**Hand-over after the visit to the civil-protection agency**

The agency's regional teams film floods, slopes and burnt forest from places nobody can walk to. They want a 10-inch long-range FPV quadcopter, flown through goggles, that also carries an action camera. A framework tender would take 1,500 a year. Every team must receive interchangeable craft and spares.

**Flight**
- Payload: a 6S pack of up to 0.95 kg and a 0.15 kg action camera.
- Hover input is rated at 290 W at 22.2 V, with at least 20 minutes on 5,600 mAh.
- Cruise at 80 km/h.
- Full thrust of at least five times the loaded weight, for pulling out beside cliffs. The frame must bear whatever the motors can give.
- Video over 8 km in open country.

**Size and mass**
- At most 1,100 g without pack and action camera.
- It must fit a vehicle drawer: 650 x 600 mm over the turning propellers, 80 mm high with antennas and pack removed.

**What it must fit**
- Their packs have XT90 plugs. Their handsets work at 868 MHz.
- Their goggles need a 5.8 GHz air unit, 32.5 x 30.5 x 14.5 mm, M1.6 threads on a 25.5 mm square. Its camera is 20 mm wide with M2 side threads, and must tilt by hand from level to 30 degrees up.
- The action camera has the common two-finger foot with an M5 thumb screw. It needs 5 V, 1 A from a USB-C outlet.

**Use and repair**
- Dust, damp grass, summer heat; no flying in rain.
- It must report its position and be findable after landing out.
- Regional workshops must be able to change a broken arm with hand tools and without soldering. The tender scores this.

We are a small-aircraft builder with machining, printing, electronics assembly and a flight-test field. Regular suppliers do castings, sheet metal, mouldings, rubber, extrusions, springs, heat treatment, plating, textiles and cable looms.

## Design

**What the brief asks of the airframe**

Coordinates are x left, y aft and z up from the belly plate's underside; the origin lies midway between the motors.

1. **Loads.** By volume the pieces come to 1,030 g; leads, solder and the boards' components add about 30. With pack and camera the craft weighs 2.16 kg, or 21.2 N. Five times that is 26.5 N a rotor. The chosen drive should give 39 N, so the structure is judged at 39 N.

2. **Balance.** The nose is heavy, so the pack's middle goes 30 mm aft. Its moment, 950 x 30 g mm, balances a 1,060 g airframe whose centre lies 27 mm ahead. The action camera then moves the centre forward by 150 x 159 / 2,160 = 11.0 mm. The front motors carry 0.5 + 11.0/264 = 54%. I accept that.

**Fitting four 254 mm discs round a body**

3. **Motor rectangle, 324 x 264 mm.** Fore and aft, 264 mm leaves 10 mm between tips. The same spacing across would bring the tips within 5 mm of the centre line, through the body. At 324 mm they pass 35 mm out, about 8 mm beyond the shell's skirt. The swept plan is 578 x 518 mm.

4. **Pack under the belly.** On top it would compete with the antennas for the roof. Below, it lies on a 2 mm EPDM pad in two straps that pass between the plates. The price is that the craft lands on its pack, where a stone could pierce a cell and start a fire. Protection against that is missed: a hard tray must go under the pack, in the same straps. Drop tests with a dummy pack have to settle its thickness, and its mass, at a guess 30 g, comes out of the 40 g left below the limit. The two straps, at a guess 10 g together, take the rest.

**Arms that can be changed**

5. **Four separate arms between two plates.** A one-piece frame has fewer screws, but one broken arm scraps it. Each arm is an A whose two struts meet at the motor. A single bar of the same total width is as stiff vertically, but takes a sideways knock in bending; the A takes it mostly as push and pull. Turned over, a left arm serves on the right.

6. **Carbon-fibre laminate, arms 7.5 mm and plates 3 mm.** On the rear arm the load divides roughly as width over length cubed, so the 10 mm brace takes 27 N at 145 mm. Its screw hole leaves 6.8 mm: 27 x 145 / (6.8 x 7.5²/6) = 61 MPa. The hole about doubles that locally, to 122 MPa. Phenolic laminate is lighter, insulates and lets radio through, but breaks in bending at roughly 100 MPa, so it would fail before full thrust. Carbon laminate with its layers laid in four directions breaks at roughly 400 MPa, which leaves a margin of three. It costs 34 g: some 170 cm³ of frame, each 0.2 g heavier. It also conducts, so its cut edges are sealed with epoxy where wires cross them. And it blocks radio, so no antenna lies between the plates; what the arms behind the 868 MHz antenna take from its range has to be tested.

**Turning current into lift**

7. **Direct drive, 900 rpm per volt.** A gearbox would add mass and wear, and the motor already suits the propeller. The torque constant is 60/(2π x 900) = 0.0106 N m/A. That gives 0.26 N m at 25 A and, after losses, 0.55 N m at 55 A. Hover takes 5.3 N a rotor, and torque goes with thrust: 0.55 x 5.3/39 = 0.07 N m, well inside the rating. The 39 N at 15,400 rpm is an estimate to be tested.

8. **Three-blade propeller, 5-inch pitch.** At 15,400 rpm the pitch speed is 0.127 x 257 = 32.6 m/s, or 117 km/h, but the plug allows that for a second only. At a lasting 90 A it is about 117 x (90/220)^(1/3) = 87 km/h; whether that is enough for the 80 km/h cruise has to be tested.

9. **Lift path.** A washer and M3 screw at the shaft's lower end pull on the lower bearing, which alone takes the 39 N. Its static rating is about 280 N. An O-ring under the shaft's collar preloads the bearings and carries no lift. The 4.99 mm journal slides in the 5 mm rings, so the rotor comes off by hand.

10. **Torque path.** The propeller's hub bites into six V-grooves across the bell's seat. A nylon-insert nut locks it, so all four shafts have right-hand threads.

**A nose that carries two cameras**

11. **Two milled 7075 cheeks, 23 mm apart.** They stand on belly plate and deck at once, so the sheets are ground to 0.05 mm. Two pressed-in posts join them through the action-camera mount without play.

12. **Camera tilt, 0 to 35 degrees.** Silicone inserts, squeezed 0.15 mm, hold the angle by friction. At full thrust the 8.3 g camera weighs 0.0083 x 156/2.16 = 0.60 N, a few millimetres from the pivot. The friction needed is small, but has to be measured. Sleeves on the lock screws stop at the slots' ends.

**Heat, current and radio in one narrow body**

13. **Speed controller cooled from below.** A gap pad passes its heat to a finned aluminium sink, whose fins reach through the deck into open air. A sink on top would sit inside the shell under the flight controller. The fin tips leave 2.5 mm above the belly plate for the straps.

14. **Antennas on the frame, not the shell.** Once the two video antennas are unscrewed, the shell comes off without pulling on a cable. The 868 MHz T antenna lies across the nose.

15. **Wiring.** Three 18 AWG wires run down each inner strut under a guard and through notches in the skirt. Two 12 AWG leads join the XT90 to the speed controller. Signal leads have plugs. The USB-C outlet has its own fused 5 V converter, so a short there leaves the flight controls alone.

16. **Buzzer with its own cell.** Fed by the pack alone, it would fall silent once the pack is thrown off or flat, just when it is needed. A 50 mAh cell lies behind it on the module holder, charged in flight. A circuit on the flight controller, which the cell feeds and which needs no processor, starts the buzzer when the supply fails. Stepped up to 5 V, the buzzer's 30 mA take 5 x 30 / (3.7 x 0.85) = 48 mA from the cell; sounding a tenth of the time, it lasts 50/4.8 = 10 hours. Before unplugging, the pilot puts the circuit to rest from the handset.

**How it is made at 1,500 a year**

- Arms, plates and video tray: drilled and routed from sheet; inside corners are rounded for the cutter, and cut edges sealed with epoxy.
- Shell, propellers and action-camera mount: injection moulded, since shape and repeat number justify tools.
- Camera inserts: pressed silicone. Pad: cut with a steel-rule die.
- Antenna, module and tail holders and the mast: PA12 powder printing, which makes their tubes, pockets and undercuts without slides.
- Motor bases, bells, rings, shafts and posts: turned, and milled where needed; shafts hardened and ground.
- Cheeks and shell bridge: milled.
- Circuit boards: etched, then reflowed.
- Heat sinks and wire guards: sawn from extrusions.
- Bought: stators, magnets, bearings, video set, antennas, receiver, satellite module, buzzer and its cell, capacitor, gap pad, grommets, O-rings, connectors and fasteners.

**Order of assembly**

1. Press the nuts into the deck; fit heat sink, stack screws, module holder and antenna holder while the screw heads are open.
2. Add arms and belly plate, tighten from below, then fit the shell bridge.
3. Fit video unit, tail and speed controller.
4. Build and fit the motors, solder their wires from above, stick on the guards.
5. Add flight controller, mast, cheeks, camera and mount.
6. Test without propellers; then shell, antennas, pad, propellers.

To change an arm, take out the 18 belly screws and the motor's four, all with a 2 mm key, and peel off the guard. The arm drops away while the motor stays on its wires. The nose and the other arms need support meanwhile.

**Check against the brief**

| Target | Verdict |
|---|---|
| 1,100 g | To be weighed: 1,030 g of pieces by volume and about 30 for leads, solder and components make 1,060; the tray and, at a guess, 10 g for the two straps would make it 1,100, which leaves nothing |
| 650 x 600 mm | Met: 578 x 518 |
| 80 mm high | **Missed** with the action camera on, since its bolt alone sits 58 mm up; with it off too, 66 over the front antenna socket. Question to the agency: may the camera come off for the drawer? |
| Payload 0.95 + 0.15 kg | Lift met on paper: 4 x 21 = 84 N lasting, against 21.2; the straps, still to be chosen, must hold pack and tray, 0.98 x 156/2.20 = 69 N at full thrust and at most 69 x (25.2/22.2)² = 89 on a full pack |
| Hover 290 W, 20 min | To be tested; 124 Wh / 290 W = 25.7 min to empty, but only 20.6 if a fifth stays in the pack. Hover power grows as weight to the power 1.5, so if the 290 W holds only for a 950 g craft, 2.05 kg loaded, that falls to 20.6 x (2.05/2.16)^1.5 = 19.0, and to 18.7 with the tray; a propeller that draws less in the hover, perhaps with two blades, would then have to replace this one |
| 80 km/h | To be tested |
| Thrust five times weight | To be tested: the drive should give 156/21.2 = 7.4, or 7.3 with the tray, for the second that the plug allows; **missed** after that, at four times |
| Frame bears full thrust | Met on paper: 2 x 61 = 122 MPa at the rear brace's hole, and at most 122 x (25.2/22.2)² = 157 on a full pack, against roughly 400; to be proved under load |
| 8 km video | To be tested |
| Tilt to 30 degrees | Range met: 35; holding to be tested |
| Pack, handset, goggles and camera fits | Met in size: XT90; air unit 32.5 x 30.5 x 14.5 mm, M1.6 on 25.5; camera 20 mm, M2; 3.2 mm gaps and an M5 nut for the two-finger foot. The 868 MHz receiver speaks ExpressLRS. Question to the agency: do the handsets? |
| USB-C, 5 V 1 A | Met: 1.5 A; the lead needs an angled plug |
| Position and finding | To be tested: the satellite module works only while the pack feeds it, but the handset keeps the last position sent, and the buzzer then sounds from its own cell for 50/4.8 = 10 hours; how far it is heard has to be tried |
| Arm change | Met, without soldering; the guard is glued on again and the screws need fresh threadlocker |
| Dust, damp, heat | To be tested; the shell is vented, the bearings only shielded |
| Interchangeable craft and spares | To be tested on the first lot |
| 1,500 a year | Processes chosen for it; not costed |

Other trade-offs:
- Four motors at 55 A draw 220 A through a 90 A plug. The plug can take that for a second only, so the flight controller then holds the throttle back to 90 A. Since power grows as thrust to the power 1.5, that leaves about 39 x (90/220)^(2/3) = 21 N a rotor, four times the weight. That is too little: with tray and straps, five times is 27 N a rotor and needs 220 x (27/39)^1.5 = 127 A. The agency must say how long a pull-out lasts; the limit must then rise to 127 A for that time, and if the plug fails a test at it, packs and craft need a larger one.
- There is no switch or fuse in the main supply; the plug isolates.
- Changing a motor needs a soldering iron.
- The front discs begin about 60 degrees off the pilot camera's axis, so a wide picture may show blades.

The model below has no tray under the pack. I won't release it until that is put right and the agency has answered the drawer question.

design.py (build123d, millimetres) builds the pieces and their assembly, and ends with product, the parts list, where each made piece names the folder of its shop programs. Its other words: bodies: what moves as one, the first standing still; joins: how the copies of a body hold; joints: a tree, each at 0 in the pose drawn; holds_by: the pair that keeps a setting, or hand, or load; stops: copies that meet at the end of a range; cables: drawn only; order: each copy with the way it comes from, and how far; show: about six seconds of the product at work; yearly: how many are made in a year; spec: the ratings, loads, sizes and flows of such a product; drives: what moves each axis; tools: tool points with their payload; balances: it walks, flies, swims or balances. Part 1 of 3:

FILE: design.py
"""10-inch long-range FPV quadcopter. x to the craft's left, y aft, z up; the nose points to -y."""
import functools
import math
from bisect import bisect

from build123d import *


# ---- Airframe. Heights count from the belly plate's underside; corners are (x, y, radius) on the left half.
PAD_T, PLATE_T, ARM_T = 2, 3, 7.5  # sheet ground to 0.05, since each cheek stands on belly plate and deck at once
Z_ARM = PLATE_T
Z_DECK = Z_ARM + ARM_T
Z_FLOOR = Z_DECK + PLATE_T
FRONT_MOTOR, REAR_MOTOR = (162, -132), (162, 132)
M3_CLEAR, M3_SINK, NUT_HOLE, TAPPING_CLEAR, TAPPING_PILOT = 3.2, 6.8, 4.2, 2.4, 1.8
NUT_SEAT_D, NUT_SEAT_H = 5.8, 1  # the M3 broaching nuts stand just high enough to cover the screws' tips, over which the motors' wires run
NUT_BODY, NUT_BODY_H, NUT_SHANK, NUT_BITE = 5.56, 1.5, 1.5, 0.08  # the knurled shank is drawn plain, with the grip that is left once it has cut in
DECK_CHAMFER = 0.6  # the motors' wires cross this edge
M3_CORE, RUN_OUT = 2.5, 0.9
FOOT_SCREW, CHEEK_SCREW, BRIDGE_SCREW = (14.5, -162.2), (14.5, -153.2), (9.4, -93.4)
BRACE_EAR, FRONT_EAR, REAR_EAR, TAIL_EAR = (32, -142), (37, -102.4), (37, -2), (32, 68.5)
TAIL_SCREW = (7, 60)
ROOT_SCREW = (9, -28)  # reached through a window of the battery pad
ARM_SCREWS = [BRACE_EAR, FRONT_EAR, REAR_EAR, TAIL_EAR, TAIL_SCREW]
NUT_SCREWS = [*ARM_SCREWS, ROOT_SCREW]
EAR_R, BELLY_HALF, DECK_HALF, TAIL_HALF, PRONG = 4.8, 21, 24, 20.5, (10.3, 18.7)
BELLY_NOSE, BELLY_NOTCH, DECK_NOSE, PLATE_TAIL = -167.5, -164, -156.4, 66.8
CUT_R = 1.1  # corners of the plates' windows
BELLY_HEXAGONS = [(0, -154, 8), (6.7, -137.5, 10), (0, -121, 8.5)]  # x, y, across corners
BELLY_TRIANGLES = [(15, -121, 180), (0, -106, 270)]  # x, y, the way the tip points
SHARED_HEXAGONS = [(0, -79, 8.5), (12, -58.5, 8), (0, -44.5, 8.5), (14, 19.5, 5.5), (0, 21, 9.5), (8.7, 36, 9.5)]  # through pad and belly
SHARED_TRIANGLES = [(15, -44, 180), (0, -2, 90), (15, 5, 180)]
PAD_HEXAGONS = [(*ROOT_SCREW, 11.5), (9.5, -12, 7.5)]
TRIANGLE_BASE, TRIANGLE_H = 12, 6
PAD_EDGE = [(6, -89, 10), (18, -83, 4), (18, -66, 2), (20.5, -62, 2), (20.5, 22, 2), (18, 26, 2), (18, 47, 4), (6, 52, 10)]
DECK_HEXAGONS = [(0, -117, 16), (0, 38, 14)]  # cooling air for video unit and tail
FRONT_STRUT, FRONT_STRUT_TIP, FRONT_BRACE, REAR_STRUT, REAR_BRACE = 10, 8.6, 6, 9, 10  # widths
ARM_GAP = 0.1  # left and right arms butt on the centre line
CROTCH_R = 1.6  # where the two struts meet
MOTOR_PAD = [(-9.5, 11.2, 3.5), (0, 9.6, 8), (12.4, 12, 3), (9.4, 0, 8), (12.4, -12, 3), (0, -9.6, 8), (-9.5, -11.2, 3.5)]  # along and across the strut
MOTOR_PCD, MOTOR_HOLE = 19, 7  # motor foot: four M3 on a 19 circle
GUARD_W, GUARD_H, GUARD_WALL, GUARD_EDGE = 9, 3.8, 0.9, 1.2
FRONT_GUARD, REAR_GUARD = (29, 80), (39, 122)  # from the motor's axis, length

# ---- Motor 3110, 900 KV. Heights count from the arm's top face.
FOOT_T, FOOT_LOBE, FOOT_WAIST, FOOT_HUB = 4, 3, 5.9, 15.4
TUBE_D, TUBE_TOP, TUBE_BORE = 13, 19, 9.6
BEARING_D, BEARING_BORE, BEARING_W, BEARING_LAND = 11, 5, 5, 6.9  # 685ZZ
BALL_D, BALL_PCD, RACE_PLAY = 1.6, 8, 0.03  # the row of balls is drawn as one bead on the outer ring
BEARING_LOW, BEARING_HIGH = 3, TUBE_TOP - BEARING_W
LEAD_IN, GLUE_GAP = 0.3, 0.04
BEARING_SEAT = BEARING_D - 0.015  # N7
JOURNAL_D = BEARING_BORE - 0.01  # ground to slide in the inner rings, so that the O-ring can preload them and the bell goes on and off by hand
O_RING_CORD, O_RING_ROOM = 1, 0.75  # under the shaft's collar it preloads the bearings; the lift passes from the end washer to the lower bearing
STATOR_D, STATOR_H, STATOR_Z, TEETH = 31, 10, 8, 12
YOKE_D, TOOTH_W, TOOTH_TIP, TOOTH_ARC, COIL_OVER = 18, 3.2, 1.2, 24, 2.2  # 0.2 laminations; 8 turns a tooth, joined in delta
POLES, AIR_GAP, MAGNET_H, MAGNET_ARC = 14, 0.25, 11, 18.5
MAGNET_SLOT, SLOT_H, SPIGOT_PLAY = 5.75, 2, 0.02  # teeth on the bell's spigot space the magnets
BELL_D, RING_Z, RING_H = 37.4, 5.5, 14.7
RING_BORE = 34.4  # leaves a wall that carries the magnets' flux at under 1.7 T
RIM_R, RING_EDGE = 1.5, 0.6
SPIGOT_Z, SPIGOT_BORE, BELL_UNDER, BELL_RIM, SEAT_Z, SEAT_D = 18.5, 32.7, 21, 22, 24.5, 16
SPOKES, SPOKE_W, VENT_IN, VENT_OUT, VENT_R = 6, 1.8, 8.6, 16.3, 1.6
HUB_BORE, HUB_PRESS, COLLAR_D = 5.5, 0.03, 6.8  # ground seat in a reamed bore
GRIP_CUTS, GRIP_DEPTH = 6, 0.3  # V grooves across the seat, into which the propeller's hub bites
SHAFT_D, SHAFT_END, SHAFT_TOP, THREAD_L, END_TAP = 5, BEARING_LOW, 40.5, 10, 7  # propeller seat: 5 shaft, M5 x 0.8
WASHER_T = 0.5

# ---- Propeller 10 x 5, three blades
PROP_R, BLADES = 127, 3
PROP_HUB_D, PROP_HUB_H, PROP_BORE = 16, 8, 5.1
PROP_POCKET_D, PROP_POCKET_PCD, PROP_POCKET_H = 2.4, 10.4, 6
BLADE_EDGE, BLADE_CAMBER, BLADE_SECTIONS = 0.6, 0.035, 18
BLADE_KNOTS = [0, 0.08, 0.2, 0.35, 0.55, 0.78, 1]  # parts of the chord
BLADE_ROWS = [(4, 6.4, -6.4, 3.8, 2.4, 6.4), (8, 5.8, -5.8, 3.8, 3.6, 5.6), (12, 6.1, -6.1, 3.8, 5.2, 4.2),  # the root swells into the hub
              (20, 7.5, -7.5, 3.8, 7.2, 3.2), (35, 10, -11, 3.3, 8.2, 2.3), (50, 10.5, -11.5, 3.2, 8.2, 1.9),
              (80, 8.3, -9.5, 3.1, 4.4, 1.5), (105, 5.3, -6.5, 2.9, 2.3, 1.2), (PROP_R - 0.1, 1.7, -3, 2.6, 0.7, 0.9)]  # radius, leading edge, trailing edge, height, rise, thickness
ROTORS = {"front left": (1, FRONT_MOTOR, 1, 56), "front right": (-1, FRONT_MOTOR, -1, 9),
          "rear right": (-1, REAR_MOTOR, 1, 81), "rear left": (1, REAR_MOTOR, -1, 118)}  # side, place, hand (1 anticlockwise), blade angle

# ---- Nose cage. Side profiles are (y, z, radius).
CHEEK_IN, CHEEK_T, CHEEK_RIM, CHEEK_PANEL = 11.5, 6.5, 4.3, 3.2
CHEEK_HEEL, CHEEK_PEAK, CHEEK_BROW, CHEEK_TIP, CHEEK_STEP = (-147.5, Z_FLOOR), (-122.8, 53.3), (-185, 43.3), (-192.8, 23.3), -156.5
CHEEK_BEVEL = 1.2  # along the front edge
RELIEF_R = 1.6  # clears the deck's edge
CHEEK_LOW_FIELD = [(-171, -2, 0), (-171, 11.5, 0), (-162.5, 13.5, 1.6), (-158, 21.4, 1), (-148.5, 21.4, 1.6), (-137, 35.5, 1.6), (-147, 43, 1), (-147, 56, 0), (-155.5, 56, 0),
                   (-163, 36.5, 1), (-168, 35, 1), (-179, 50, 0), (-200, 50, 0), (-200, -2, 0)]
CHEEK_PANEL_FIELD = [(-189, 23.6, 1.6), (-174.5, 12.5, 1.6), (-163.5, 14.2, 1.6), (-158.6, 22.2, 1), (-147, 22.2, 1.6), (-147, 39, 1.6), (-160.5, 39, 1.6), (-162.4, 35.7, 1),
                     (-168.4, 34, 1), (-173.5, 40.8, 1.6), (-182.8, 39.2, 1.6)]
SILL = 9.6
CHEEK_WINDOWS = [[(-162.5, 36.5, 1.1), (-147.5, 37, 1.1), (-147.5, 43.2, 1.1), (-160, 41.3, 1.1)],
                 [(-144.3, 26.8, 1.1), (-137.6, 35.2, 1.1), (-144.3, 40.2, 1.1)],
                 [(-177, 14.3, 1.1), (-170.2, SILL, 1.1), (-161.6, SILL, 1.1), (-161.6, 20, 1.1), (-174, 20, 1.1)]]
NOSE_POSTS = [(-167.5, 40.5), (-141, 46)]
POST_BORE, POST_PRESS = 5, 0.04  # the posts are pressed into reamed holes of the action-camera mount
FOOT_TAP, CHEEK_TAP = 5.8, 5.3  # the foot's core hole opens into the sill
CAMERA_AT, CAMERA_TILT, TILT_RANGE, LOCK_R = (-178.5, 31), 25, 35, 5.6
CAMERA_W, CAMERA_H, CAMERA_TOP, CAMERA_BACK, CAMERA_FRONT, LENS_D, LENS_L = 20, 19.5, 7, 10, 3.5, 16, 7.7  # O3 camera, M2 side holes
INSERT_R, INSERT_LIP, INSERT_T, M2_CLEAR = 2.9, 1.3, 3.3, 2.1
INSERT_SQUEEZE = 0.15  # of the lip between cheek and camera: its friction holds the tilt, and a fingertip overcomes it
SLEEVE_D, SLEEVE_L = 3, 3  # the camera's screws tighten on sleeves, which bear in the inserts
MOUNT_SLOPE = math.degrees(math.atan2(CHEEK_PEAK[1] - CHEEK_BROW[1], CHEEK_PEAK[0] - CHEEK_BROW[0]))
MOUNT_HALF, MOUNT_T, MOUNT_FRONT, MOUNT_L, MOUNT_BOSS = CHEEK_IN, 2.2, 13.5, 49, 4
FINGER_T, FINGER_GAP, FINGER_OUT, LUG_AT, LUG_HOLE, LUG_SEAT = 3, 3.2, 9, (14.5, 8), 5.2, 9.5  # action-camera mount: 3 fingers, 3.2 gaps, M5 bolt
LUG_SEAT_H, LUG_NUT_AF, LUG_NUT_H, LUG_NUT_PRESS = 1, 8, 2.5, 0.06  # a thin M5 nut is pressed into the right finger; the thumb screw comes with the camera
FINGER_PROFILE = [(1, 0, 0), (9, 14, 3), (18, 14, 7), (27, 0, 0)]
OUTLET_AT, OUTLET_DROP, OUTLET_SCREW, OUTLET_BOARD = 42.5, 9, 8.2, (22.4, 16, 1.6)  # board under the mount
OUTLET_CORNER, OUTLET_LEADS = 1.5, [(9.2, 5.8), (9.2, 3.4)]  # plus and minus
USB_W, USB_H = 8.94, 3.26  # USB-C receptacle
DRAFT = 1
DIPOLE_AT, DIPOLE_HALF, DIPOLE_SLEEVE, DIPOLE_WIRE, DIPOLE_CAP = (-164.8, 12.6), 73.5, 3.2, 1.1, 11
DIPOLE_TUBE, FEED_SLIT, PRINT_PLAY = 5.3, 1.5, 0.15  # the feed cable slides in along the slit; play on each side
HOLDER_T, HOLDER_BOSS, HOLDER_REACH = 1.6, (5.4, 7.5), 21
CHIN, CHIN_INSET, CHIN_T = (8.5, 28), 0.5, 1.2  # along the cheeks' lower edge, from their tips
CHIN_SLOTS, CHIN_SLOT_END, CHIN_SWEEP, CHIN_SLOT_W = [(1.6, 11), (1.6, 15), (1.6, 18.2), (6, 23.8)], 9, 30, 1.4  # inner ends of the louvres
NOSE_HOLDER_SCREW, RECEIVER_Y, RECEIVER = (7.8, -139), -149, (18, 12, 3.5)

# ---- Shell. Rows: y, half width at skirt, belt and shoulder, height of shoulder and roof.
SHELL_WALL, SHELL_GROOVE, SHELL_FOOT, SKIRT_TOP, BELT_Z, ROOF_HALF = 1.7, 0.7, Z_FLOOR + 0.2, 23.5, 26.5, 13
SHELL_ROWS = [(-153, 27, 25.8, 23.5, 37, 40), (-123, 27, 25.8, 20.9, 52, 55.3), (-117, 27, 25.8, 20.7, 54, 59.3), (-110, 27, 25.8, 20.5, 54.8, 61.2),
              (-102, 27, 25.8, 20.5, 54.8, 61.2), (-90, 27, 25.8, 20.7, 53.7, 59.8), (-60, 27, 25.8, 21.2, 50.5, 55.9), (-30, 26.8, 25.6, 21.5, 47, 52),
              (0, 25.2, 24.2, 21.3, 43.3, 48), (25, 22.9, 22.3, 21, 40.3, 44.8), (46, 21.2, 21, 20.8, 37.8, 42), (77, 21.2, 21, 20.8, 34.4, 38.2)]
SHELL_STEP, SHELL_TAIL, SHELL_GAP, FLARE = 5, 72, 0.3, 0.45
TAIL_CUT = [(46, SHELL_FOOT), (SHELL_TAIL, 31.5)]
SHELL_SCREWS = [(27.4, BRIDGE_SCREW[1], 19.8), (21.5, 62.5, 31)]  # seat of the head
WIRE_NOTCHES = [[(-109, 12, 0), (-106, 18.2, 2), (-97, 18.2, 1), (-96.5, 12, 0)], [(-21, 12, 0), (-16, 18.2, 2), (-8, 18.2, 2), (1, 12, 0)]]
SIDE_WINDOWS = [[(-120, 37.5, 1), (-112, 52.5, 3), (-96.5, 52.8, 2), (-96.5, 37.5, 1)], [(-87, 37.5, 1), (-87, 51.8, 1), (-73, 50, 1), (-73, 37.5, 1)],
                [(-65, 37.5, 1), (-65, 48.8, 1), (-38, 37.5, 0.5)]]
SIDE_PANES = [[(-114.5, 41, 0.5), (-109.5, 50.3, 2), (-99.5, 50.5, 1), (-99.5, 41, 0.5)], [(-84.5, 41, 0.5), (-84.5, 49.3, 0.5), (-75.5, 48.2, 0.5), (-75.5, 41, 0.5)],
              [(-62.5, 41, 0.5), (-62.5, 45.6, 0.5), (-51.5, 41, 0.4)]]
SIDE_LINES = [((-117, 27.6), (7, 27.6)), ((-120, 35.8), (-38, 35.8)), ((6, 40.3), (56, 34.8)), ((19, 36), (35, 29.2)), ((35.8, 28.9), (44, 27.4)), ((44, 15), (44, 25.5)),
              ((-118, 26.2), (-114.5, 23))]
LINE_W, RIB_H, SHELL_SPLIT = 1, 0.6, ROOF_HALF + 0.5
TAIL_RIB, TAIL_RIB_W = ((45.8, 22), (55, 29.3)), 1.6
SKIRT_SLOTS, SKIRT_SLOT_W = [((-125, 16.5), (-120.5, 21.5)), ((-121.5, 16.5), (-117, 21.5))], 1.3
GILLS, GILL_AT, GILL_STEP, GILL_L, GILL_H, GILL_LEAD = 4, (-28, 43), (8.3, -4), 21, 1.6, 6
BELT_GILL = [(0, 28.3, 0.3), (5, 26.8, 0.5), (17, 26.3, 0.5), (16.5, 28.3, 0.5)]
SHOULDER_RIBS, SHOULDER_AT, SHOULDER_STEP, SHOULDER_RIB = 5, (-91.5, 60.5), (7, -0.9), (2.5, 8, 6.5)  # width, run aft, fall
SCREW_RING = (8, 5.9, 1.2)  # round each screw's head: outside, inside, height
USB_WINDOW = (13.5, 7.5, 2)  # in the right flank, for a plug to the flight controller
SHOULDER_PORT = [(14.5, 42.3, 0.5), (19.5, 42.1, 0.5), (19.5, 43.7, 0.5), (14.5, 45.2, 0.5)]
LOUVRES, LOUVRE_Y, LOUVRE_PITCH, LOUVRE = 3, -120.3, 2.7, (21, 1.3)
BROW_VEE = ((0.9, -109), (8, -95))
CHEVRONS, CHEVRON, CHEVRON_PITCH, CHEVRON_W = 4, ((4.5, 33.5), (12, 41)), 8.5, 4
GRILLE_Y, GRILLE_CELL, GRILLE_WEB, GRILLE_COUNT, GRILLE_STRETCH = -25, 2.7, 1, (6, 5), 1.35
ANTENNAS = [((-67.2, 61.5), 42), ((15.7, 46), 22)]  # middle of the plug, elevation
ANTENNA_PORTS, PORT_HALF, PORT_TAPER = [(-78.5, -64), (5.5, 25.5)], 5.2, (2.2, 4)  # openings in the roof: from, to
SEAT_BACK, SMA_HOLE, SMA_THREAD, SMA_AF = 15, 6.5, 6.35, 8  # RP-SMA, 1/4-36, long thread
ANTENNA_L, ANTENNA_CAP, STALK_D = 137.5, (13, 14), 3.2

# ---- Inside the shell
BRIDGE_HALF, BRIDGE_W, BRIDGE_FOOT, BRIDGE_UNDER, BRIDGE_WEB, BRIDGE_H, BRIDGE_TAP = 25.2, 7, 13.2, 3.2, 6.5, 9.5, 7.2
STAND_HALF, STAND_GAP, STAND_HEAD, SEAT_WALL, SEAT_POCKET = 7.6, 5, 5.7, 2, 2  # the antennas stand on the frame, so that the shell comes off by itself
MAST_FOOT_T, MAST_LIP = 3, (1.5, 2)  # its lips straddle the shell bridge
VIDEO_Y, VIDEO, VIDEO_PITCH, M16_CLEAR = -117, (32.5, 30.5, 14.5), 25.5, 1.8  # O3 air unit, M1.6 on a 25.5 square
TRAY_SCREW, TRAY_EAR, TRAY_WINDOW = 19.5, 3.6, 16
Z_VIDEO = Z_FLOOR + PLATE_T
SINK_BASE, SINK_FINS, SINK_FIN, SINK_PITCH = 2, 7, (1.2, 5), 3.2
STACK_Y, STACK_PITCH, BOARD_T, GROMMET_HOLE, GROMMET_D, SHORT_LIP, LONG_LIP = -56, 30.5, 1.6, 4, 6, 2, 4  # 30.5 stack
GROMMET_SQUEEZE = 0.3  # of each lip, under the lock nuts
ESC_SIZE, FC_SIZE, BOARD_R = (45, 48), (40, 40), 3
COOLER_L, COOLER_RAIL, COOLER_BASE = 36, (5.6, 4.5), 1.5  # heat sink under the speed controller; the stack's screws go through its rails
COOLER_FINS, COOLER_FIN_T, COOLER_PITCH, COOLER_DROP = 5, 1.2, 4, 8  # its fins reach through the deck into the open air, and leave the straps room
COOLER_WINDOW, GAP_PAD = (18.4, 38, 2), (36, 23.5, 2.3)
NUT_H = 2.4
Z_COOLER = Z_FLOOR + COOLER_RAIL[1]
Z_ESC = Z_COOLER + SHORT_LIP
Z_FC = Z_ESC + BOARD_T + 2 * LONG_LIP
PHASE_X, PHASE_PITCH, BATTERY_PAD, CAP_PAD = 20.2, 4, (8.2, 20.5), (2.5, 21.5)  # solder pads on the speed controller
PHASE_HOLE, BATTERY_HOLE, CAP_HOLE = 2.7, 3.5, 1.2  # plated, for the wires
FC_SOCKETS = {"video": 4.5, "receiver": -7, "satellite": -3.5, "cell": -9.5, "buzzer": 6.5, "USB": 4.5}  # along the flight controller's edges
OUTLET_SOCKET, SH_DEPTH, SH_UPRIGHT = 9.4, 3.2, 6.3  # along the speed controller's front edge; JST SH: from its middle to the edge, mated height from above
CAP_D, CAP_L, CAP_Y, Z_CAP, SADDLE_T = 12.5, 20, -25, 25, 2  # on stranded leads, since the speed controller floats
MODULE_SCREWS, BUZZER_Y, BUZZER = [(14.7, 19), (0, -0.5)], 10.5, (12, 9.5)
CELL_Y, CELL, CELL_EDGE = 24, (20, 10, 4), 1  # the buzzer's own cell lies behind it, under the battery leads
REAR_STAND = (-3.5, 2.5)  # its legs on the module holder: from, to

# ---- Tail
TAIL_Y, TAIL_BLOCK_HALF, TAIL_TOP = (50, 66.5), 19.05, 37
TAIL_FOOT, TAIL_FOOT_T, INSERT_HOLE, INSERT_L = (16, 35.5), 5, 4, 4
XT_Z, XT_W, XT_H, XT_PITCH, XT_PIN, XT_EAR = 21.5, 21.5, 10.5, 11, 4.5, 14.5  # XT90 panel plug
TAIL_RECESS, TAIL_RECESS_H, TAIL_BEAD = [(12.7, 67, 0), (12.7, 61, 1), (17.2, 60, 1), (17.2, 52, 1), (21, 52, 0), (21, 67, 0)], 10.5, (12, 2.8, 1.2)  # bead: length, height, radius
TAIL_PORT = (30.5, 5.5, 3)
GPS_Y, GPS_SHELF, GPS_RAIL, GPS = 39.5, 28.4, 5.5, (20, 20, 6.5)

UP = (Align.CENTER, Align.CENTER, Align.MIN)
DOWN = (Align.CENTER, Align.CENTER, Align.MAX)
OUTER_FIRST = (1, -1)


# ---- Sketching aids
def rounded(corners):
    """A face through corners (x, y, radius)."""
    with BuildSketch() as face:
        Polygon(*[c[:2] for c in corners], align=None)
        for x, y, radius in corners:
            if radius:
                fillet(face.vertices().sort_by_distance((x, y, 0))[0], radius)
    return face.sketch


def both(points):
    """Left-hand points and their twins on the right."""
    return [(side * x, *rest) for x, *rest in points for side in OUTER_FIRST if side > 0 or x]


def whole(half):
    """The corners of a symmetric outline from those of its left half."""
    return [*half, *((-x, *rest) for x, *rest in reversed(half))]


def heading(a, b):
    return math.degrees(math.atan2(b[1] - a[1], b[0] - a[0]))


def step(origin, angle, along, across=0.0):
    c, s = math.cos(math.radians(angle)), math.sin(math.radians(angle))
    return origin[0] + along * c - across * s, origin[1] + along * s + across * c


def meet(a, angle_a, b, angle_b):
    """Where two lines cross."""
    run = math.dist(a, b) * math.sin(math.radians(angle_b - heading(a, b))) / math.sin(math.radians(angle_b - angle_a))
    return step(a, angle_a, run)


def ear(before, screw, after):
    """Three corners: a plate's edge leaves, rounds a screw and comes back."""
    swing = lambda p: math.degrees(math.asin(EAR_R / math.dist(p[:2], screw)))
    tip = meet(before[:2], heading(before, screw) - swing(before), after[:2], heading(after, screw) + swing(after))
    return [before, (*tip, EAR_R), after]


def window_corners(hexagons, triangles=()):
    triangle = [(TRIANGLE_H * 2 / 3, 0), (-TRIANGLE_H / 3, TRIANGLE_BASE / 2), (-TRIANGLE_H / 3, -TRIANGLE_BASE / 2)]
    return [*([(*step((x, y), 30 + 60 * k, size / 2), CUT_R) for k in range(6)] for x, y, size in both(hexagons)),
            *([(*step((x, y), tip if x >= 0 else 180 - tip, *c), CUT_R) for c in triangle] for x, y, tip in both(triangles))]


def windows(hexagons, triangles=()):
    with BuildSketch() as holes:
        for corners in window_corners(hexagons, triangles):
            add(rounded(corners))
    return holes.sketch


def stroke(a, b, width):
    with BuildSketch() as line:
        with Locations(((a[0] + b[0]) / 2, (a[1] + b[1]) / 2)):
            SlotCenterToCenter(math.dist(a, b), width, rotation=heading(a, b))
    return line.sketch


def between(rows, x):
    """The row at x, on curves that pass through the given rows and never overshoot them."""
    rates = [[(v - u) / (b[0] - a[0]) for u, v in zip(a, b)] for a, b in zip(rows, rows[1:])]
    slopes = [rates[0], *([2 * p * q / (p + q) if p * q > 0 else 0 for p, q in zip(a, b)] for a, b in zip(rates, rates[1:])), rates[-1]]
    k = min(max(bisect([r[0] for r in rows], x) - 1, 0), len(rows) - 2)
    h = rows[k + 1][0] - rows[k][0]
    t = (x - rows[k][0]) / h
    return [(1 + 2 * t) * (1 - t) ** 2 * a + t * (1 - t) ** 2 * h * p + t * t * (3 - 2 * t) * b + t * t * (t - 1) * h * q
            for a, b, p, q in zip(rows[k], rows[k + 1], slopes[k], slopes[k + 1])]


def turned(profile):
    """A solid of revolution about z from (radius, z) corners."""
    with BuildPart() as body:
        with BuildSketch(Plane.XZ):
            Polygon(*profile, align=None)
        revolve(axis=Axis.Z)
    return body.part


def tapped(depth):
    """A blind M3 hole that runs up from z = 0, with the drilled run-out."""
    return turned([(0, 0), (1.5, 0), (1.5, depth), (M3_CORE / 2, depth), (M3_CORE / 2, depth + RUN_OUT), (0, depth + RUN_OUT + 0.3 * M3_CORE)])


def square(pitch, y=0):
    return [(i * pitch / 2, y + j * pitch / 2) for j in (-1, 1) for i in OUTER_FIRST]


# ---- Carbon frame
def plate_edge(half):
    """From the front ear to the tail, shared by belly plate and deck."""
    return [*ear((PRONG[1], -149, 6), BRACE_EAR, (half, -135.5, 5)), *ear((half, -104.5, 4), FRONT_EAR, (half, -92.5, 6)),
            *ear((half, -26 + half - BELLY_HALF, 20), REAR_EAR, (TAIL_HALF, 0.8, 3)), *ear((TAIL_HALF, 56, 10), TAIL_EAR, (14, PLATE_TAIL, 20))]


def make_belly_plate():
    with BuildPart() as plate:
        with BuildSketch():
            add(rounded(whole([(PRONG[0], BELLY_NOTCH, 1.6), (PRONG[0], BELLY_NOSE, 1.5), (PRONG[1], BELLY_NOSE, 2), *plate_edge(BELLY_HALF)])))
            add(windows(BELLY_HEXAGONS + SHARED_HEXAGONS, BELLY_TRIANGLES + SHARED_TRIANGLES), mode=Mode.SUBTRACT)
        extrude(amount=PLATE_T)
        with Locations(*[Location((x, y, 0), (180, 0, 0)) for x, y in both([FOOT_SCREW, CHEEK_SCREW, BRIDGE_SCREW, *NUT_SCREWS])]):
            CounterSinkHole(M3_CLEAR / 2, M3_SINK / 2, counter_sink_angle=90)
    return plate.part


TOP_SCREWS = both([(TRAY_SCREW, VIDEO_Y), TAIL_FOOT])  # their nuts hang under the deck, so that video unit and tail come off from above
DECK_HOLES = {NUT_HOLE: both(NUT_SCREWS) + TOP_SCREWS + square(VIDEO_PITCH, VIDEO_Y),  # the last four take the heads of the video unit's screws
              M3_CLEAR: both([CHEEK_SCREW, BRIDGE_SCREW]) + square(STACK_PITCH, STACK_Y), TAPPING_CLEAR: both([NOSE_HOLDER_SCREW, *MODULE_SCREWS])}


def make_deck():
    with BuildPart() as deck:
        with BuildSketch():
            add(rounded(whole([(PRONG[1], DECK_NOSE, 1), *plate_edge(DECK_HALF)])))
            add(windows(DECK_HEXAGONS), mode=Mode.SUBTRACT)
            with Locations((0, STACK_Y)):
                RectangleRounded(*COOLER_WINDOW, mode=Mode.SUBTRACT)
        extrude(amount=PLATE_T)
        chamfer(deck.faces().sort_by(Axis.Z)[-1].outer_wire().edges(), DECK_CHAMFER)
        for d, places in DECK_HOLES.items():
            with Locations(*places):
                Hole(d / 2)
        with Locations(*[(x, y, PLATE_T) for x, y in both(NUT_SCREWS)]):
            CounterBoreHole(NUT_HOLE / 2, NUT_SEAT_D / 2, NUT_SEAT_H)
    return deck.part


FRONT_WAY, FRONT_BRACE_WAY = heading(FRONT_EAR, FRONT_MOTOR), heading(BRACE_EAR, FRONT_MOTOR)
REAR_WAY, REAR_BRACE_WAY = heading(REAR_EAR, REAR_MOTOR), heading(TAIL_EAR, REAR_MOTOR)


def motor_screws(motor, way):
    return [step(motor, way + 45 + 90 * k, MOTOR_PCD / 2) for k in range(4)]


FRONT_ARM_HOLES = [CHEEK_SCREW, BRACE_EAR, BRIDGE_SCREW, FRONT_EAR, *motor_screws(FRONT_MOTOR, FRONT_WAY)]
REAR_ARM_HOLES = [ROOT_SCREW, REAR_EAR, TAIL_SCREW, TAIL_EAR, *motor_screws(REAR_MOTOR, REAR_WAY)]


def arm(corners, holes, motor):
    with BuildPart() as body:
        with BuildSketch():
            add(rounded(corners))
        extrude(amount=ARM_T)
        with Locations(*holes):
            Hole(M3_CLEAR / 2)
        with Locations(motor):
            Hole(MOTOR_HOLE / 2)
    return body.part


def make_front_arm():
    """Turned over, it serves on the right."""
    strut, brace = functools.partial(step, FRONT_MOTOR, FRONT_WAY), functools.partial(step, FRONT_MOTOR, FRONT_BRACE_WAY)
    root, tip = strut(-146, -FRONT_STRUT / 2), strut(-19, -FRONT_STRUT_TIP / 2)
    crotch = meet(root, heading(root, tip), brace(0, FRONT_BRACE / 2), FRONT_BRACE_WAY)
    corners = [(ARM_GAP, BRIDGE_SCREW[1] + 5.5, 1), (*strut(-146, FRONT_STRUT / 2), 30), (*strut(-19, FRONT_STRUT_TIP / 2), 8),
               *((*strut(u, v), r) for u, v, r in MOTOR_PAD), (*brace(-17, -FRONT_BRACE / 2), 6), (*brace(-122, -FRONT_BRACE / 2), 20),
               (PRONG[1], -148, 6), (PRONG[1], DECK_NOSE, 1), (PRONG[0], DECK_NOSE, 1), (PRONG[0], -146, 3), (22, -137.5, 6), (*brace(-122, FRONT_BRACE / 2), 20),
               (*crotch, CROTCH_R), (*root, 30), (ARM_GAP, BRIDGE_SCREW[1] - 4.5, 1)]
    return arm(corners, FRONT_ARM_HOLES, FRONT_MOTOR)


def make_rear_arm():
    """Turned over, it serves on the right."""
    strut, brace = functools.partial(step, REAR_MOTOR, REAR_WAY), functools.partial(step, REAR_MOTOR, REAR_BRACE_WAY)
    crotch = meet(strut(0, REAR_STRUT / 2), REAR_WAY, brace(0, -REAR_BRACE / 2), REAR_BRACE_WAY)
    tail_out, tail_in, root_out, root_in = brace(-161, REAR_BRACE / 2), brace(-164, -REAR_BRACE / 2), strut(-225, -REAR_STRUT / 2), strut(-197, REAR_STRUT / 2)
    corners = [(ARM_GAP, tail_out[1], 1), (*tail_out, 20), (*brace(-16, REAR_BRACE / 2), 2), *((*strut(u, v), r) for u, v, r in MOTOR_PAD[1:]), (*strut(-19, -REAR_STRUT / 2), 8),
               (*root_out, 6), (ARM_GAP, root_out[1], 1), (ARM_GAP, root_in[1], 1), (*root_in, 6), (*crotch, CROTCH_R), (*tail_in, 20), (ARM_GAP, tail_in[1], 1)]
    return arm(corners, REAR_ARM_HOLES, REAR_MOTOR)


def make_battery_pad():
    with BuildPart() as pad:
        with BuildSketch():
            add(rounded(whole(PAD_EDGE)))
            add(windows(SHARED_HEXAGONS + PAD_HEXAGONS, SHARED_TRIANGLES), mode=Mode.SUBTRACT)
        extrude(amount=PAD_T)
    return pad.part


def guard_section():
    out, inner, roof = GUARD_W / 2, GUARD_W / 2 - GUARD_WALL, GUARD_H - GUARD_WALL
    half = [(inner - 0.6, roof), (inner, roof - 0.6), (inner, 0), (out, 0), (out, GUARD_H - GUARD_EDGE), (out - GUARD_EDGE, GUARD_H)]
    return whole(half)


def wire_guard(length):
    with BuildPart() as guard:
        with BuildSketch(Plane.YZ):
            Polygon(*guard_section(), align=None)
        extrude(amount=length, dir=(1, 0, 0))
    return guard.part


def make_front_wire_guard():
    return wire_guard(FRONT_GUARD[1])


def make_rear_wire_guard():
    return wire_guard(REAR_GUARD[1])


# ---- Motor
def make_motor_base():
    tube, seat, foot = TUBE_D / 2, BEARING_SEAT / 2, MOTOR_PCD / 2 + FOOT_LOBE
    with BuildPart() as base:
        with BuildSketch():
            lobe = [(FOOT_WAIST, -FOOT_WAIST, FOOT_LOBE), (foot, -FOOT_LOBE, 2.6), (foot, FOOT_LOBE, 2.6)]
            add(rounded([(*step((0, 0), 90 * k, u, v), r) for k in range(4) for u, v, r in lobe]))
        extrude(amount=FOOT_T)
        add(turned([(0, FOOT_T), (FOOT_HUB / 2, FOOT_T), (FOOT_HUB / 2, STATOR_Z), (tube, STATOR_Z), (tube, TUBE_TOP - LEAD_IN), (tube - LEAD_IN, TUBE_TOP), (0, TUBE_TOP)]))
        add(turned([(0, 0), (seat + LEAD_IN, 0), (seat, LEAD_IN), (seat, BEARING_LOW + BEARING_W), (TUBE_BORE / 2, BEARING_LOW + BEARING_W), (TUBE_BORE / 2, BEARING_HIGH),
                    (seat, BEARING_HIGH), (seat, TUBE_TOP - LEAD_IN), (seat + LEAD_IN, TUBE_TOP), (0, TUBE_TOP)]), mode=Mode.SUBTRACT)
        with PolarLocations(MOTOR_PCD / 2, 4):
            Hole(1.5)  # M3
    return base.part


def make_stator_core():
    with BuildPart() as core:
        with BuildSketch():
            Circle(STATOR_D / 2)
            Circle(STATOR_D / 2 - TOOTH_TIP, mode=Mode.SUBTRACT)
            with PolarLocations(STATOR_D / 2, TEETH, 180 / TEETH):
                Rectangle(4 * TOOTH_TIP, math.radians(360 / TEETH - TOOTH_ARC) * STATOR_D / 2, mode=Mode.SUBTRACT)
            with PolarLocations(STATOR_D / 4, TEETH):
                Rectangle(STATOR_D / 2 - TOOTH_TIP, TOOTH_W)
            Circle(YOKE_D / 2)
            Circle((TUBE_D + GLUE_GAP) / 2, mode=Mode.SUBTRACT)
        extrude(amount=STATOR_H)
        chamfer(core.edges().filter_by(GeomType.CIRCLE).group_by(SortBy.RADIUS)[0], LEAD_IN)
    return core.part


def make_stator_winding():
    inner, outer = YOKE_D / 2 + 0.1, STATOR_D / 2 - TOOTH_TIP - 0.4
    with BuildPart() as coil:
        for radius, over in ((inner, COIL_OVER - 0.7), (outer, COIL_OVER)):
            with BuildSketch(Plane.YZ.offset(radius)):
                with Locations((0, STATOR_H / 2)):
                    RectangleRounded(0.43 * radius, STATOR_H + 2 * over, over)
        loft()
        with Locations((inner, 0, STATOR_H / 2)):
            Box(STATOR_D, TOOTH_W, STATOR_H, mode=Mode.SUBTRACT)
    with BuildPart() as winding:
        with PolarLocations(0, TEETH):
            add(coil.part)
        add(turned([(inner - 1, -1.2), (inner + 0.4, -1.2), (inner + 0.4, -0.2), (inner - 1, -0.2)]))  # links between the coils
    return winding.part


def make_magnet():
    inner, outer = STATOR_D / 2 + AIR_GAP, (RING_BORE - GLUE_GAP) / 2
    with BuildPart() as magnet:
        with BuildSketch(Plane.XZ):
            Polygon((inner, 0), (outer, 0), (outer, MAGNET_H), (inner, MAGNET_H), align=None)
        revolve(axis=Axis.Z, revolution_arc=MAGNET_ARC)
    return magnet.part


def make_flux_ring():
    inner, outer = RING_BORE / 2, BELL_D / 2
    with BuildPart() as ring:
        add(turned([(inner, 0), (outer - RING_EDGE, 0), (outer, RING_EDGE), (outer, RING_H), (inner + LEAD_IN, RING_H), (inner, RING_H - LEAD_IN)]))
    return ring.part


def bell_vent():
    with BuildSketch() as vent:
        half = 180 / SPOKES
        apex = (SPOKE_W / 2 / math.sin(math.radians(half)), 0)
        Circle(VENT_OUT)
        Circle(VENT_IN, mode=Mode.SUBTRACT)
        Polygon(apex, step(apex, -half, BELL_D), step(apex, half, BELL_D), align=None, mode=Mode.INTERSECT)
        fillet(vent.vertices(), VENT_R)
    return vent.sketch


GRIP_ANGLES = [180 / GRIP_CUTS * (k + 0.5) for k in range(GRIP_CUTS)]
TEETH_Z, COLLAR_Z = SPIGOT_Z - SLOT_H, TUBE_TOP + O_RING_ROOM


def make_bell():
    """With ring and magnets in it, each rotor is balanced to G6.3 by putty inside the ring's lower edge."""
    spigot, bore, rim = (RING_BORE - SPIGOT_PLAY) / 2, HUB_BORE / 2, RING_Z + RING_H
    with BuildPart() as bell:
        add(turned([(bore, BELL_UNDER + LEAD_IN), (bore + LEAD_IN, BELL_UNDER), (SPIGOT_BORE / 2, BELL_UNDER), (SPIGOT_BORE / 2, TEETH_Z), (spigot - LEAD_IN, TEETH_Z), (spigot, TEETH_Z + LEAD_IN), (spigot, rim),
                    (BELL_D / 2, rim), (BELL_D / 2, BELL_RIM), (SEAT_D / 2, SEAT_Z), (bore, SEAT_Z)]))
        fillet(bell.edges().filter_by_position(Axis.Z, BELL_RIM - 0.01, BELL_RIM + 0.01), RIM_R)
        with BuildSketch(Plane.XY.offset(TEETH_Z)):
            with PolarLocations(SPIGOT_BORE / 2, POLES):
                Rectangle(4, MAGNET_SLOT)
        extrude(amount=SLOT_H, mode=Mode.SUBTRACT)
        with BuildSketch(Plane.XY.offset(SPIGOT_Z)):
            with PolarLocations(0, SPOKES):
                add(bell_vent())
        extrude(amount=SEAT_Z, mode=Mode.SUBTRACT)
        for angle in GRIP_ANGLES:
            with BuildSketch(Plane.YZ.rotated((0, 0, angle))):
                Polygon((0, SEAT_Z - GRIP_DEPTH), (2 * GRIP_DEPTH, SEAT_Z + GRIP_DEPTH), (-2 * GRIP_DEPTH, SEAT_Z + GRIP_DEPTH), align=None)
            extrude(amount=BELL_D / 2, both=True, mode=Mode.SUBTRACT)
    return bell.part


def make_motor_shaft():
    r, journal, seat, collar = SHAFT_D / 2, JOURNAL_D / 2, (HUB_BORE + HUB_PRESS) / 2, COLLAR_D / 2
    with BuildPart() as shaft:
        add(turned([(0, SHAFT_END), (journal - LEAD_IN, SHAFT_END), (journal, SHAFT_END + LEAD_IN), (journal, COLLAR_Z), (collar, COLLAR_Z), (collar, BELL_UNDER), (seat, BELL_UNDER),
                    (seat, SEAT_Z - 0.6), (r, SEAT_Z - 0.1), (r, SHAFT_TOP - 0.6), (r - 0.6, SHAFT_TOP), (0, SHAFT_TOP)]))
        add(tapped(END_TAP).moved(Location((0, 0, SHAFT_END))), mode=Mode.SUBTRACT)
    return shaft.part


def make_bearing_inner():
    inner, outer, edge = BEARING_BORE / 2, BEARING_LAND / 2, 0.15
    with BuildPart() as ring:
        add(turned([(inner, edge), (inner + edge, 0), (outer, 0), (outer, BEARING_W), (inner + edge, BEARING_W), (inner, BEARING_W - edge)]))
        with Locations((0, 0, BEARING_W / 2)):
            Torus(BALL_PCD / 2, BALL_D / 2 + RACE_PLAY, mode=Mode.SUBTRACT)
    return ring.part


def make_bearing_outer():
    inner, outer = BEARING_LAND / 2 + 0.15, BEARING_D / 2
    with BuildPart() as ring:
        add(turned([(inner, 0), (outer - LEAD_IN, 0), (outer, LEAD_IN), (outer, BEARING_W - LEAD_IN), (outer - LEAD_IN, BEARING_W), (inner, BEARING_W)]))
        with Locations((0, 0, BEARING_W / 2)):
            Torus(BALL_PCD / 2, BALL_D / 2)
    return ring.part


# ---- Propellers
def blade_line(radius, hand, side):
    """Points from the leading to the trailing edge: the back (side 1), the face (-1) or the camber line (0)."""
    _, lead, trail, height, rise, thick = between(BLADE_ROWS, radius)
    points = []
    for s in BLADE_KNOTS:
        fullness = 2.6 * math.sqrt(s) * (1 - s) * min(1, 0.55 + 3 * s)
        z = height + rise * (0.5 - s) + BLADE_CAMBER * (lead - trail) * 4 * s * (1 - s) + side * (BLADE_EDGE + (thick - BLADE_EDGE) * fullness) / 2
        points.append(Vector(radius, hand * (lead + (trail - lead) * s), z))
    return points


BLADE_STATIONS = [BLADE_ROWS[0][0] + (BLADE_ROWS[-1][0] - BLADE_ROWS[0][0]) * (k / (BLADE_SECTIONS - 1)) ** 1.3 for k in range(BLADE_SECTIONS)]  # closer at the root


def blade(hand):
    sections = []
    for radius in BLADE_STATIONS:
        back, face = blade_line(radius, hand, 1), blade_line(radius, hand, -1)
        sections.append(Wire([Edge.make_spline(back, parameters=BLADE_KNOTS), Edge.make_line(back[-1], face[-1]),
                              Edge.make_spline(face, parameters=BLADE_KNOTS), Edge.make_line(face[0], back[0])]))
    return Solid.make_loft(sections)


def propeller(hand):
    with BuildPart() as prop:
        Cylinder(PROP_HUB_D / 2, PROP_HUB_H, align=UP, rotation=(0, 0, 180 / BLADES))
        with PolarLocations(0, BLADES):
            add(blade(hand))
        Hole(PROP_BORE / 2)
        with PolarLocations(PROP_POCKET_PCD / 2, 2 * BLADES, 30):
            Cylinder(PROP_POCKET_D / 2, PROP_POCKET_H, align=UP, mode=Mode.SUBTRACT)
    return prop.part


def make_propeller_ccw():
    return propeller(1)


def make_propeller_cw():
    return propeller(-1)


# ---- Nose
def insert_outline(radius):
    """Round the pivot and both ends of the lock screw's arc; symmetric about -y."""
    ends = [step((0, 0), -90 + side * TILT_RANGE / 2, LOCK_R) for side in OUTER_FIRST]
    with BuildSketch() as outline:
        with BuildLine():
            ThreePointArc(ends[0], (0, -LOCK_R), ends[1])
            Polyline(ends[1], (0, 0), ends[0])
        make_face()
        offset(amount=radius)
    return outline.sketch


def make_left_cheek():
    """Its inner face lies on x = 0."""
    toe = (BELLY_NOSE, Z_ARM)
    with BuildPart() as cheek:
        with BuildSketch(Plane.YZ):
            add(rounded([(*toe, 1), (CHEEK_STEP, Z_ARM, 0), (CHEEK_STEP, Z_FLOOR, 0), (*CHEEK_HEEL, 1), (*CHEEK_PEAK, 0.6), (*CHEEK_BROW, 1.5), (*CHEEK_TIP, 2)]))
            with Locations((CHEEK_STEP, Z_FLOOR - RELIEF_R)):
                Circle(RELIEF_R, mode=Mode.SUBTRACT)
            for corners in CHEEK_WINDOWS:
                add(rounded(corners), mode=Mode.SUBTRACT)
            with Locations(Location(CAMERA_AT, -TILT_RANGE / 2)):
                add(insert_outline(INSERT_R), mode=Mode.SUBTRACT)
        extrude(amount=CHEEK_T, dir=(1, 0, 0))
        for field, level in ((CHEEK_LOW_FIELD, CHEEK_RIM), (CHEEK_PANEL_FIELD, CHEEK_PANEL)):
            with BuildSketch(Plane.YZ.offset(level)):
                add(rounded(field))
            extrude(amount=CHEEK_T, dir=(1, 0, 0), mode=Mode.SUBTRACT)
        front = heading(CHEEK_TIP, CHEEK_BROW)
        with BuildSketch(Plane((CHEEK_RIM, *step(CHEEK_TIP, front, -CHEEK_T)), (1, 0, 0), (0, *step((0, 0), front, 1)))):
            Polygon((0, CHEEK_BEVEL), (-2 * CHEEK_BEVEL, -CHEEK_BEVEL), (0, -CHEEK_BEVEL), align=None)
        extrude(amount=math.dist(CHEEK_TIP, CHEEK_BROW) + 2 * CHEEK_T, dir=(0, *step((0, 0), front, 1)), mode=Mode.SUBTRACT)
        with Locations(*[Location((CHEEK_T, y, z), (0, 90, 0)) for y, z in NOSE_POSTS]):
            CounterSinkHole(M3_CLEAR / 2, M3_SINK / 2, counter_sink_angle=90)
        for (x, y), z, depth in ((FOOT_SCREW, Z_ARM, FOOT_TAP), (CHEEK_SCREW, Z_FLOOR, CHEEK_TAP)):
            with Locations((x - CHEEK_IN, y, z)):
                add(tapped(depth), mode=Mode.SUBTRACT)
    return cheek.part


def make_right_cheek():
    with BuildPart() as cheek:
        add(make_left_cheek())
        mirror(about=Plane.YZ, mode=Mode.REPLACE)
    return cheek.part


INSERT_BACK = CAMERA_W / 2 - INSERT_SQUEEZE


def make_camera_insert():
    with BuildPart() as insert:
        extrude(insert_outline(INSERT_R + INSERT_LIP), CHEEK_IN - INSERT_BACK)
        extrude(insert_outline(INSERT_R), INSERT_T)
        Hole(SLEEVE_D / 2)
        with BuildSketch():
            with BuildLine(mode=Mode.PRIVATE) as swing:
                CenterArc((0, 0), LOCK_R, -90 - TILT_RANGE / 2, TILT_RANGE)
            SlotArc(swing.wire(), SLEEVE_D)
        extrude(amount=INSERT_T, mode=Mode.SUBTRACT)
    return insert.part

def make_camera_sleeve():
    return turned([(M2_CLEAR / 2, 0), (SLEEVE_D / 2, 0), (SLEEVE_D / 2, SLEEVE_L), (M2_CLEAR / 2, SLEEVE_L)])


def make_camera():
    """The pivot is the x axis; the lens looks to -y."""
    axis_z = CAMERA_TOP - CAMERA_H / 2
    with BuildPart() as camera:
        with BuildSketch(Plane.YZ):
            add(rounded([(-CAMERA_FRONT, CAMERA_TOP, 2), (-CAMERA_FRONT, CAMERA_TOP - CAMERA_H, 2), (CAMERA_BACK, CAMERA_TOP - CAMERA_H, 2),
                         (CAMERA_BACK, CAMERA_TOP - 4, 2), (CAMERA_BACK - 4, CAMERA_TOP, 2)]))
        extrude(amount=CAMERA_W / 2, both=True)
        with Locations(Location((0, -CAMERA_FRONT, axis_z), (90, 0, 0))):
            r = LENS_D / 2
            add(turned([(0, 0), (r - 1.5, 0), (r - 1.5, 2), (r, 3), (r, LENS_L - 0.5), (r - 0.5, LENS_L), (r - 1.5, LENS_L), (r - 1.5, LENS_L - 2), (0, LENS_L - 2)]))
        with Locations(*[Location((side * CAMERA_W / 2, 0, z), (0, side * 90, 0)) for side in OUTER_FIRST for z in (0, -LOCK_R)]):
            Cylinder(1, 4, align=DOWN, mode=Mode.SUBTRACT)
    return camera.part


def make_camera_lens():
    r = LENS_D / 2 - 1.5
    with BuildPart() as lens:
        with BuildSketch(Plane.XZ):
            with BuildLine():
                Polyline((0, 2), (0, 0), (r, 0), (r, 0.6))
                TangentArc((0, 2), (r, 0.6), tangent=(1, 0))
            make_face()
        revolve(axis=Axis.Z)
    return lens.part


def make_nose_post():
    with BuildPart() as post:
        Cylinder((POST_BORE + POST_PRESS) / 2, 2 * CHEEK_IN)
        chamfer(post.edges().filter_by(GeomType.CIRCLE), LEAD_IN)
        with Locations(Location((0, 0, -CHEEK_IN)), Location((0, 0, CHEEK_IN), (180, 0, 0))):
            add(tapped(END_TAP), mode=Mode.SUBTRACT)
    return post.part


MOUNT_AT = step(CHEEK_BROW, MOUNT_SLOPE, MOUNT_FRONT, 0.2)
MOUNT_POSTS = [step((0, 0), -MOUNT_SLOPE, y - MOUNT_AT[0], z - MOUNT_AT[1]) for y, z in NOSE_POSTS]


def mount_cross_holes():
    """What the mould's slides core: the posts' holes before reaming, the camera bolt's hole, the seat of its head and the pocket of its nut."""
    with BuildPart() as holes:
        with BuildSketch(Plane.YZ):
            with Locations(*MOUNT_POSTS):
                Circle(POST_BORE / 2 - 0.2)
            with Locations(LUG_AT):
                Circle(LUG_HOLE / 2)
        extrude(amount=4 * MOUNT_HALF, both=True, taper=-DRAFT / 2)
        with BuildSketch(Plane.YZ.offset(FINGER_OUT - LUG_SEAT_H)):
            with Locations(LUG_AT):
                Circle(LUG_SEAT / 2)
        extrude(amount=3 * MOUNT_HALF, dir=(1, 0, 0))
        with BuildSketch(Plane.YZ.offset(LUG_NUT_H - FINGER_OUT)):
            with Locations(LUG_AT):
                RegularPolygon((LUG_NUT_AF - LUG_NUT_PRESS) / 2, 6, major_radius=False)
        extrude(amount=3 * MOUNT_HALF, dir=(-1, 0, 0))
    return holes.part


def mount_moulding():
    """The plate's top face is z = 0, its front edge y = -1.2."""
    lean, high = math.tan(math.radians(DRAFT / 2)), 2 * LUG_AT[1] + 1
    fingers = [(-FINGER_T / 2, FINGER_T / 2), (FINGER_T / 2 + FINGER_GAP, FINGER_OUT), (-FINGER_OUT, -FINGER_T / 2 - FINGER_GAP)]
    with BuildPart() as lugs:
        with BuildSketch(Plane.YZ):
            add(rounded(FINGER_PROFILE))
        extrude(amount=MOUNT_HALF, both=True)
        with BuildSketch(Plane.XZ):
            for a, b in fingers:
                Polygon((a, 0), (b, 0), (b - lean * high, high), (a + lean * high, high), align=None)
        extrude(amount=MOUNT_L, both=True, mode=Mode.INTERSECT)
    with BuildPart() as bosses:
        with BuildSketch(Plane.YZ):
            for y, z in MOUNT_POSTS:
                add(rounded([(y - MOUNT_BOSS - 0.3, -MOUNT_T, 0), (y - MOUNT_BOSS, z - MOUNT_BOSS, 3), (y + MOUNT_BOSS, z - MOUNT_BOSS, 3), (y + MOUNT_BOSS + 0.3, -MOUNT_T, 0)]))
        extrude(amount=MOUNT_HALF, both=True)
        with BuildSketch(Plane.XZ):
            Polygon(*whole([(MOUNT_HALF - 2 * lean * high, -MOUNT_T - high), (MOUNT_HALF, -MOUNT_T)]), align=None)
        extrude(amount=MOUNT_L, both=True, mode=Mode.INTERSECT)
    with BuildPart() as mount:
        with Locations((0, (MOUNT_L - 1.2) / 2, 0)):
            Box(2 * MOUNT_HALF, MOUNT_L + 1.2, MOUNT_T, align=DOWN)
        add(lugs.part)
        add(bosses.part)
        with Locations(*[(side * OUTLET_SCREW, OUTLET_AT, -OUTLET_DROP) for side in OUTER_FIRST]):
            Cone(2.3, 2.5, OUTLET_DROP - MOUNT_T, align=UP)
            Cylinder(TAPPING_PILOT / 2, OUTLET_DROP - MOUNT_T, align=UP, mode=Mode.SUBTRACT)
        with BuildSketch():
            with Locations((0, OUTLET_AT)):
                SlotOverall(USB_W + 0.5, USB_H + 0.5)
        extrude(amount=-MOUNT_T, mode=Mode.SUBTRACT)
        add(mount_cross_holes(), mode=Mode.SUBTRACT)
    return mount.part


def make_action_camera_mount():
    with BuildPart() as mount:
        add(mount_moulding())
        with Locations(*[Location((0, y, z), (0, 90, 0)) for y, z in MOUNT_POSTS]):
            Hole(POST_BORE / 2)
    return mount.part


def holder_bosses(places):
    with BuildPart() as bosses:
        with Locations(*places):
            Cylinder(HOLDER_BOSS[0] / 2, HOLDER_BOSS[1], align=UP)
    return bosses.part


def make_antenna_holder():
    """Stands on the deck at z = 0; the receiver lies on its shelf, and its louvred chin closes the nose under the camera."""
    y, z = DIPOLE_AT[0], DIPOLE_AT[1] - Z_FLOOR
    rear, half = NOSE_HOLDER_SCREW[1] + 3.5, CHEEK_IN - 0.4
    slope = heading(CHEEK_TIP, (BELLY_NOSE, Z_ARM))
    chin = Plane(Location((0, *step((CHEEK_TIP[0], CHEEK_TIP[1] - Z_FLOOR), slope, 0, CHIN_INSET)), (slope, 0, 0)))
    with BuildSketch() as louvres:
        for inner in CHIN_SLOTS:
            add(stroke(inner, step(inner, CHIN_SWEEP, (CHIN_SLOT_END - inner[0]) / math.cos(math.radians(CHIN_SWEEP))), CHIN_SLOT_W))
        mirror(about=Plane.YZ)
    with BuildPart() as holder:
        with BuildSketch(chin):
            with Locations((0, sum(CHIN) / 2)):
                Rectangle(2 * half, CHIN[1] - CHIN[0])
            add(louvres.sketch, mode=Mode.SUBTRACT)
        extrude(amount=CHIN_T)
        with Locations(chin.location * Pos(0, CHIN[1] - HOLDER_T / 2)):
            Box(2 * half, HOLDER_T, 8, align=UP)
        with BuildSketch():
            add(rounded(whole([(half, y, 0), (half, rear, 3)])))
        extrude(amount=HOLDER_T)
        with BuildSketch(Plane.YZ):
            add(rounded([(y - 2.7, z - 2.7, 2), (y + 5, z - 2.7, 1), (y + 5, z + 5.5, 1), (y - 2.7, z + 5.5, 1)]))
        extrude(amount=half, both=True)
        with Locations(Location((0, y, z), (0, 90, 0))):
            Cylinder(DIPOLE_TUBE / 2, 2 * HOLDER_REACH)
            Hole(DIPOLE_SLEEVE / 2 + PRINT_PLAY)
        with Locations((0, y, z)):
            Box(HOLDER_REACH, FEED_SLIT, 7, align=(Align.MIN, Align.CENTER, Align.MIN), mode=Mode.SUBTRACT)
        with Locations((0, y + 3, z + 3.5)):
            Box(3, 7, 7, mode=Mode.SUBTRACT)  # way for the feed cable
        add(holder_bosses(both([NOSE_HOLDER_SCREW])))
        with Locations(*both([NOSE_HOLDER_SCREW])):
            Hole(TAPPING_PILOT / 2)
    return holder.part


def make_control_antenna():
    sleeve, wire, cap = DIPOLE_SLEEVE / 2, DIPOLE_WIRE / 2, DIPOLE_HALF - DIPOLE_CAP
    half = [(sleeve, HOLDER_REACH), (wire, HOLDER_REACH + 1), (wire, cap - 0.8), (sleeve, cap), (sleeve, DIPOLE_HALF - 0.6), (sleeve - 0.6, DIPOLE_HALF), (0, DIPOLE_HALF)]
    return turned([*half, *((r, -z) for r, z in reversed(half))])


# ---- Shell
def shell_section(y, depth, below):
    _, skirt, belt, shoulder, shoulder_z, roof = between(SHELL_ROWS, y)
    slope = between(SHELL_ROWS, y + 0.5)[5] - between(SHELL_ROWS, y - 0.5)[5]
    sink = depth * math.hypot(1, slope)
    half = [(skirt + 0.2 - depth, SHELL_FOOT - below), (skirt - depth, SKIRT_TOP - 0.2 * depth), (belt - depth, BELT_Z - 0.2 * depth),
            (shoulder - depth, shoulder_z - 0.5 * sink), (ROOF_HALF - 0.3 * depth, roof - sink)]
    return Wire.make_polygon([(x, y, z) for x, z in whole(half)])


def shell_front(z):
    """The y of the shell's front edge, just behind the cheeks."""
    return CHEEK_HEEL[0] + SHELL_GAP + (z - CHEEK_HEEL[1]) * (CHEEK_PEAK[0] - CHEEK_HEEL[0]) / (CHEEK_PEAK[1] - CHEEK_HEEL[1])


@functools.cache
def shell_body(depth):
    """All that lies this deep or deeper under the skin, before the ends are trimmed."""
    count = (SHELL_ROWS[-1][0] - SHELL_ROWS[0][0]) // SHELL_STEP
    body = Solid.make_loft([shell_section(SHELL_ROWS[0][0] + SHELL_STEP * k, depth, 1 + depth) for k in range(count + 1)])
    edge = Vector(CHEEK_IN + CHEEK_T + 0.5, shell_front(Z_FLOOR), Z_FLOOR)
    normal = Vector(1, -FLARE, FLARE * (shell_front(1) - shell_front(0))).normalized()
    for side in OUTER_FIRST:
        flip = lambda v: Vector(side * v.X, v.Y, v.Z)
        body = body.split(Plane(flip(edge - normal * depth), z_dir=flip(normal)), keep=Keep.BOTTOM)
    return body


def from_sides(sketch, inner, sides=OUTER_FIRST):
    """A side drawing carried out through the flanks."""
    return [s for side in sides for s in extrude(Plane.YZ.offset(side * inner) * sketch, 20, dir=(side, 0, 0), mode=Mode.PRIVATE).solids()]


def from_above(sketch):
    return extrude(Plane.XY.offset(BELT_Z) * sketch, 40, dir=(0, 0, 1), mode=Mode.PRIVATE).solids()


def series(start, pitch, count):
    return [(start[0] + k * pitch[0], start[1] + k * pitch[1]) for k in range(count)]
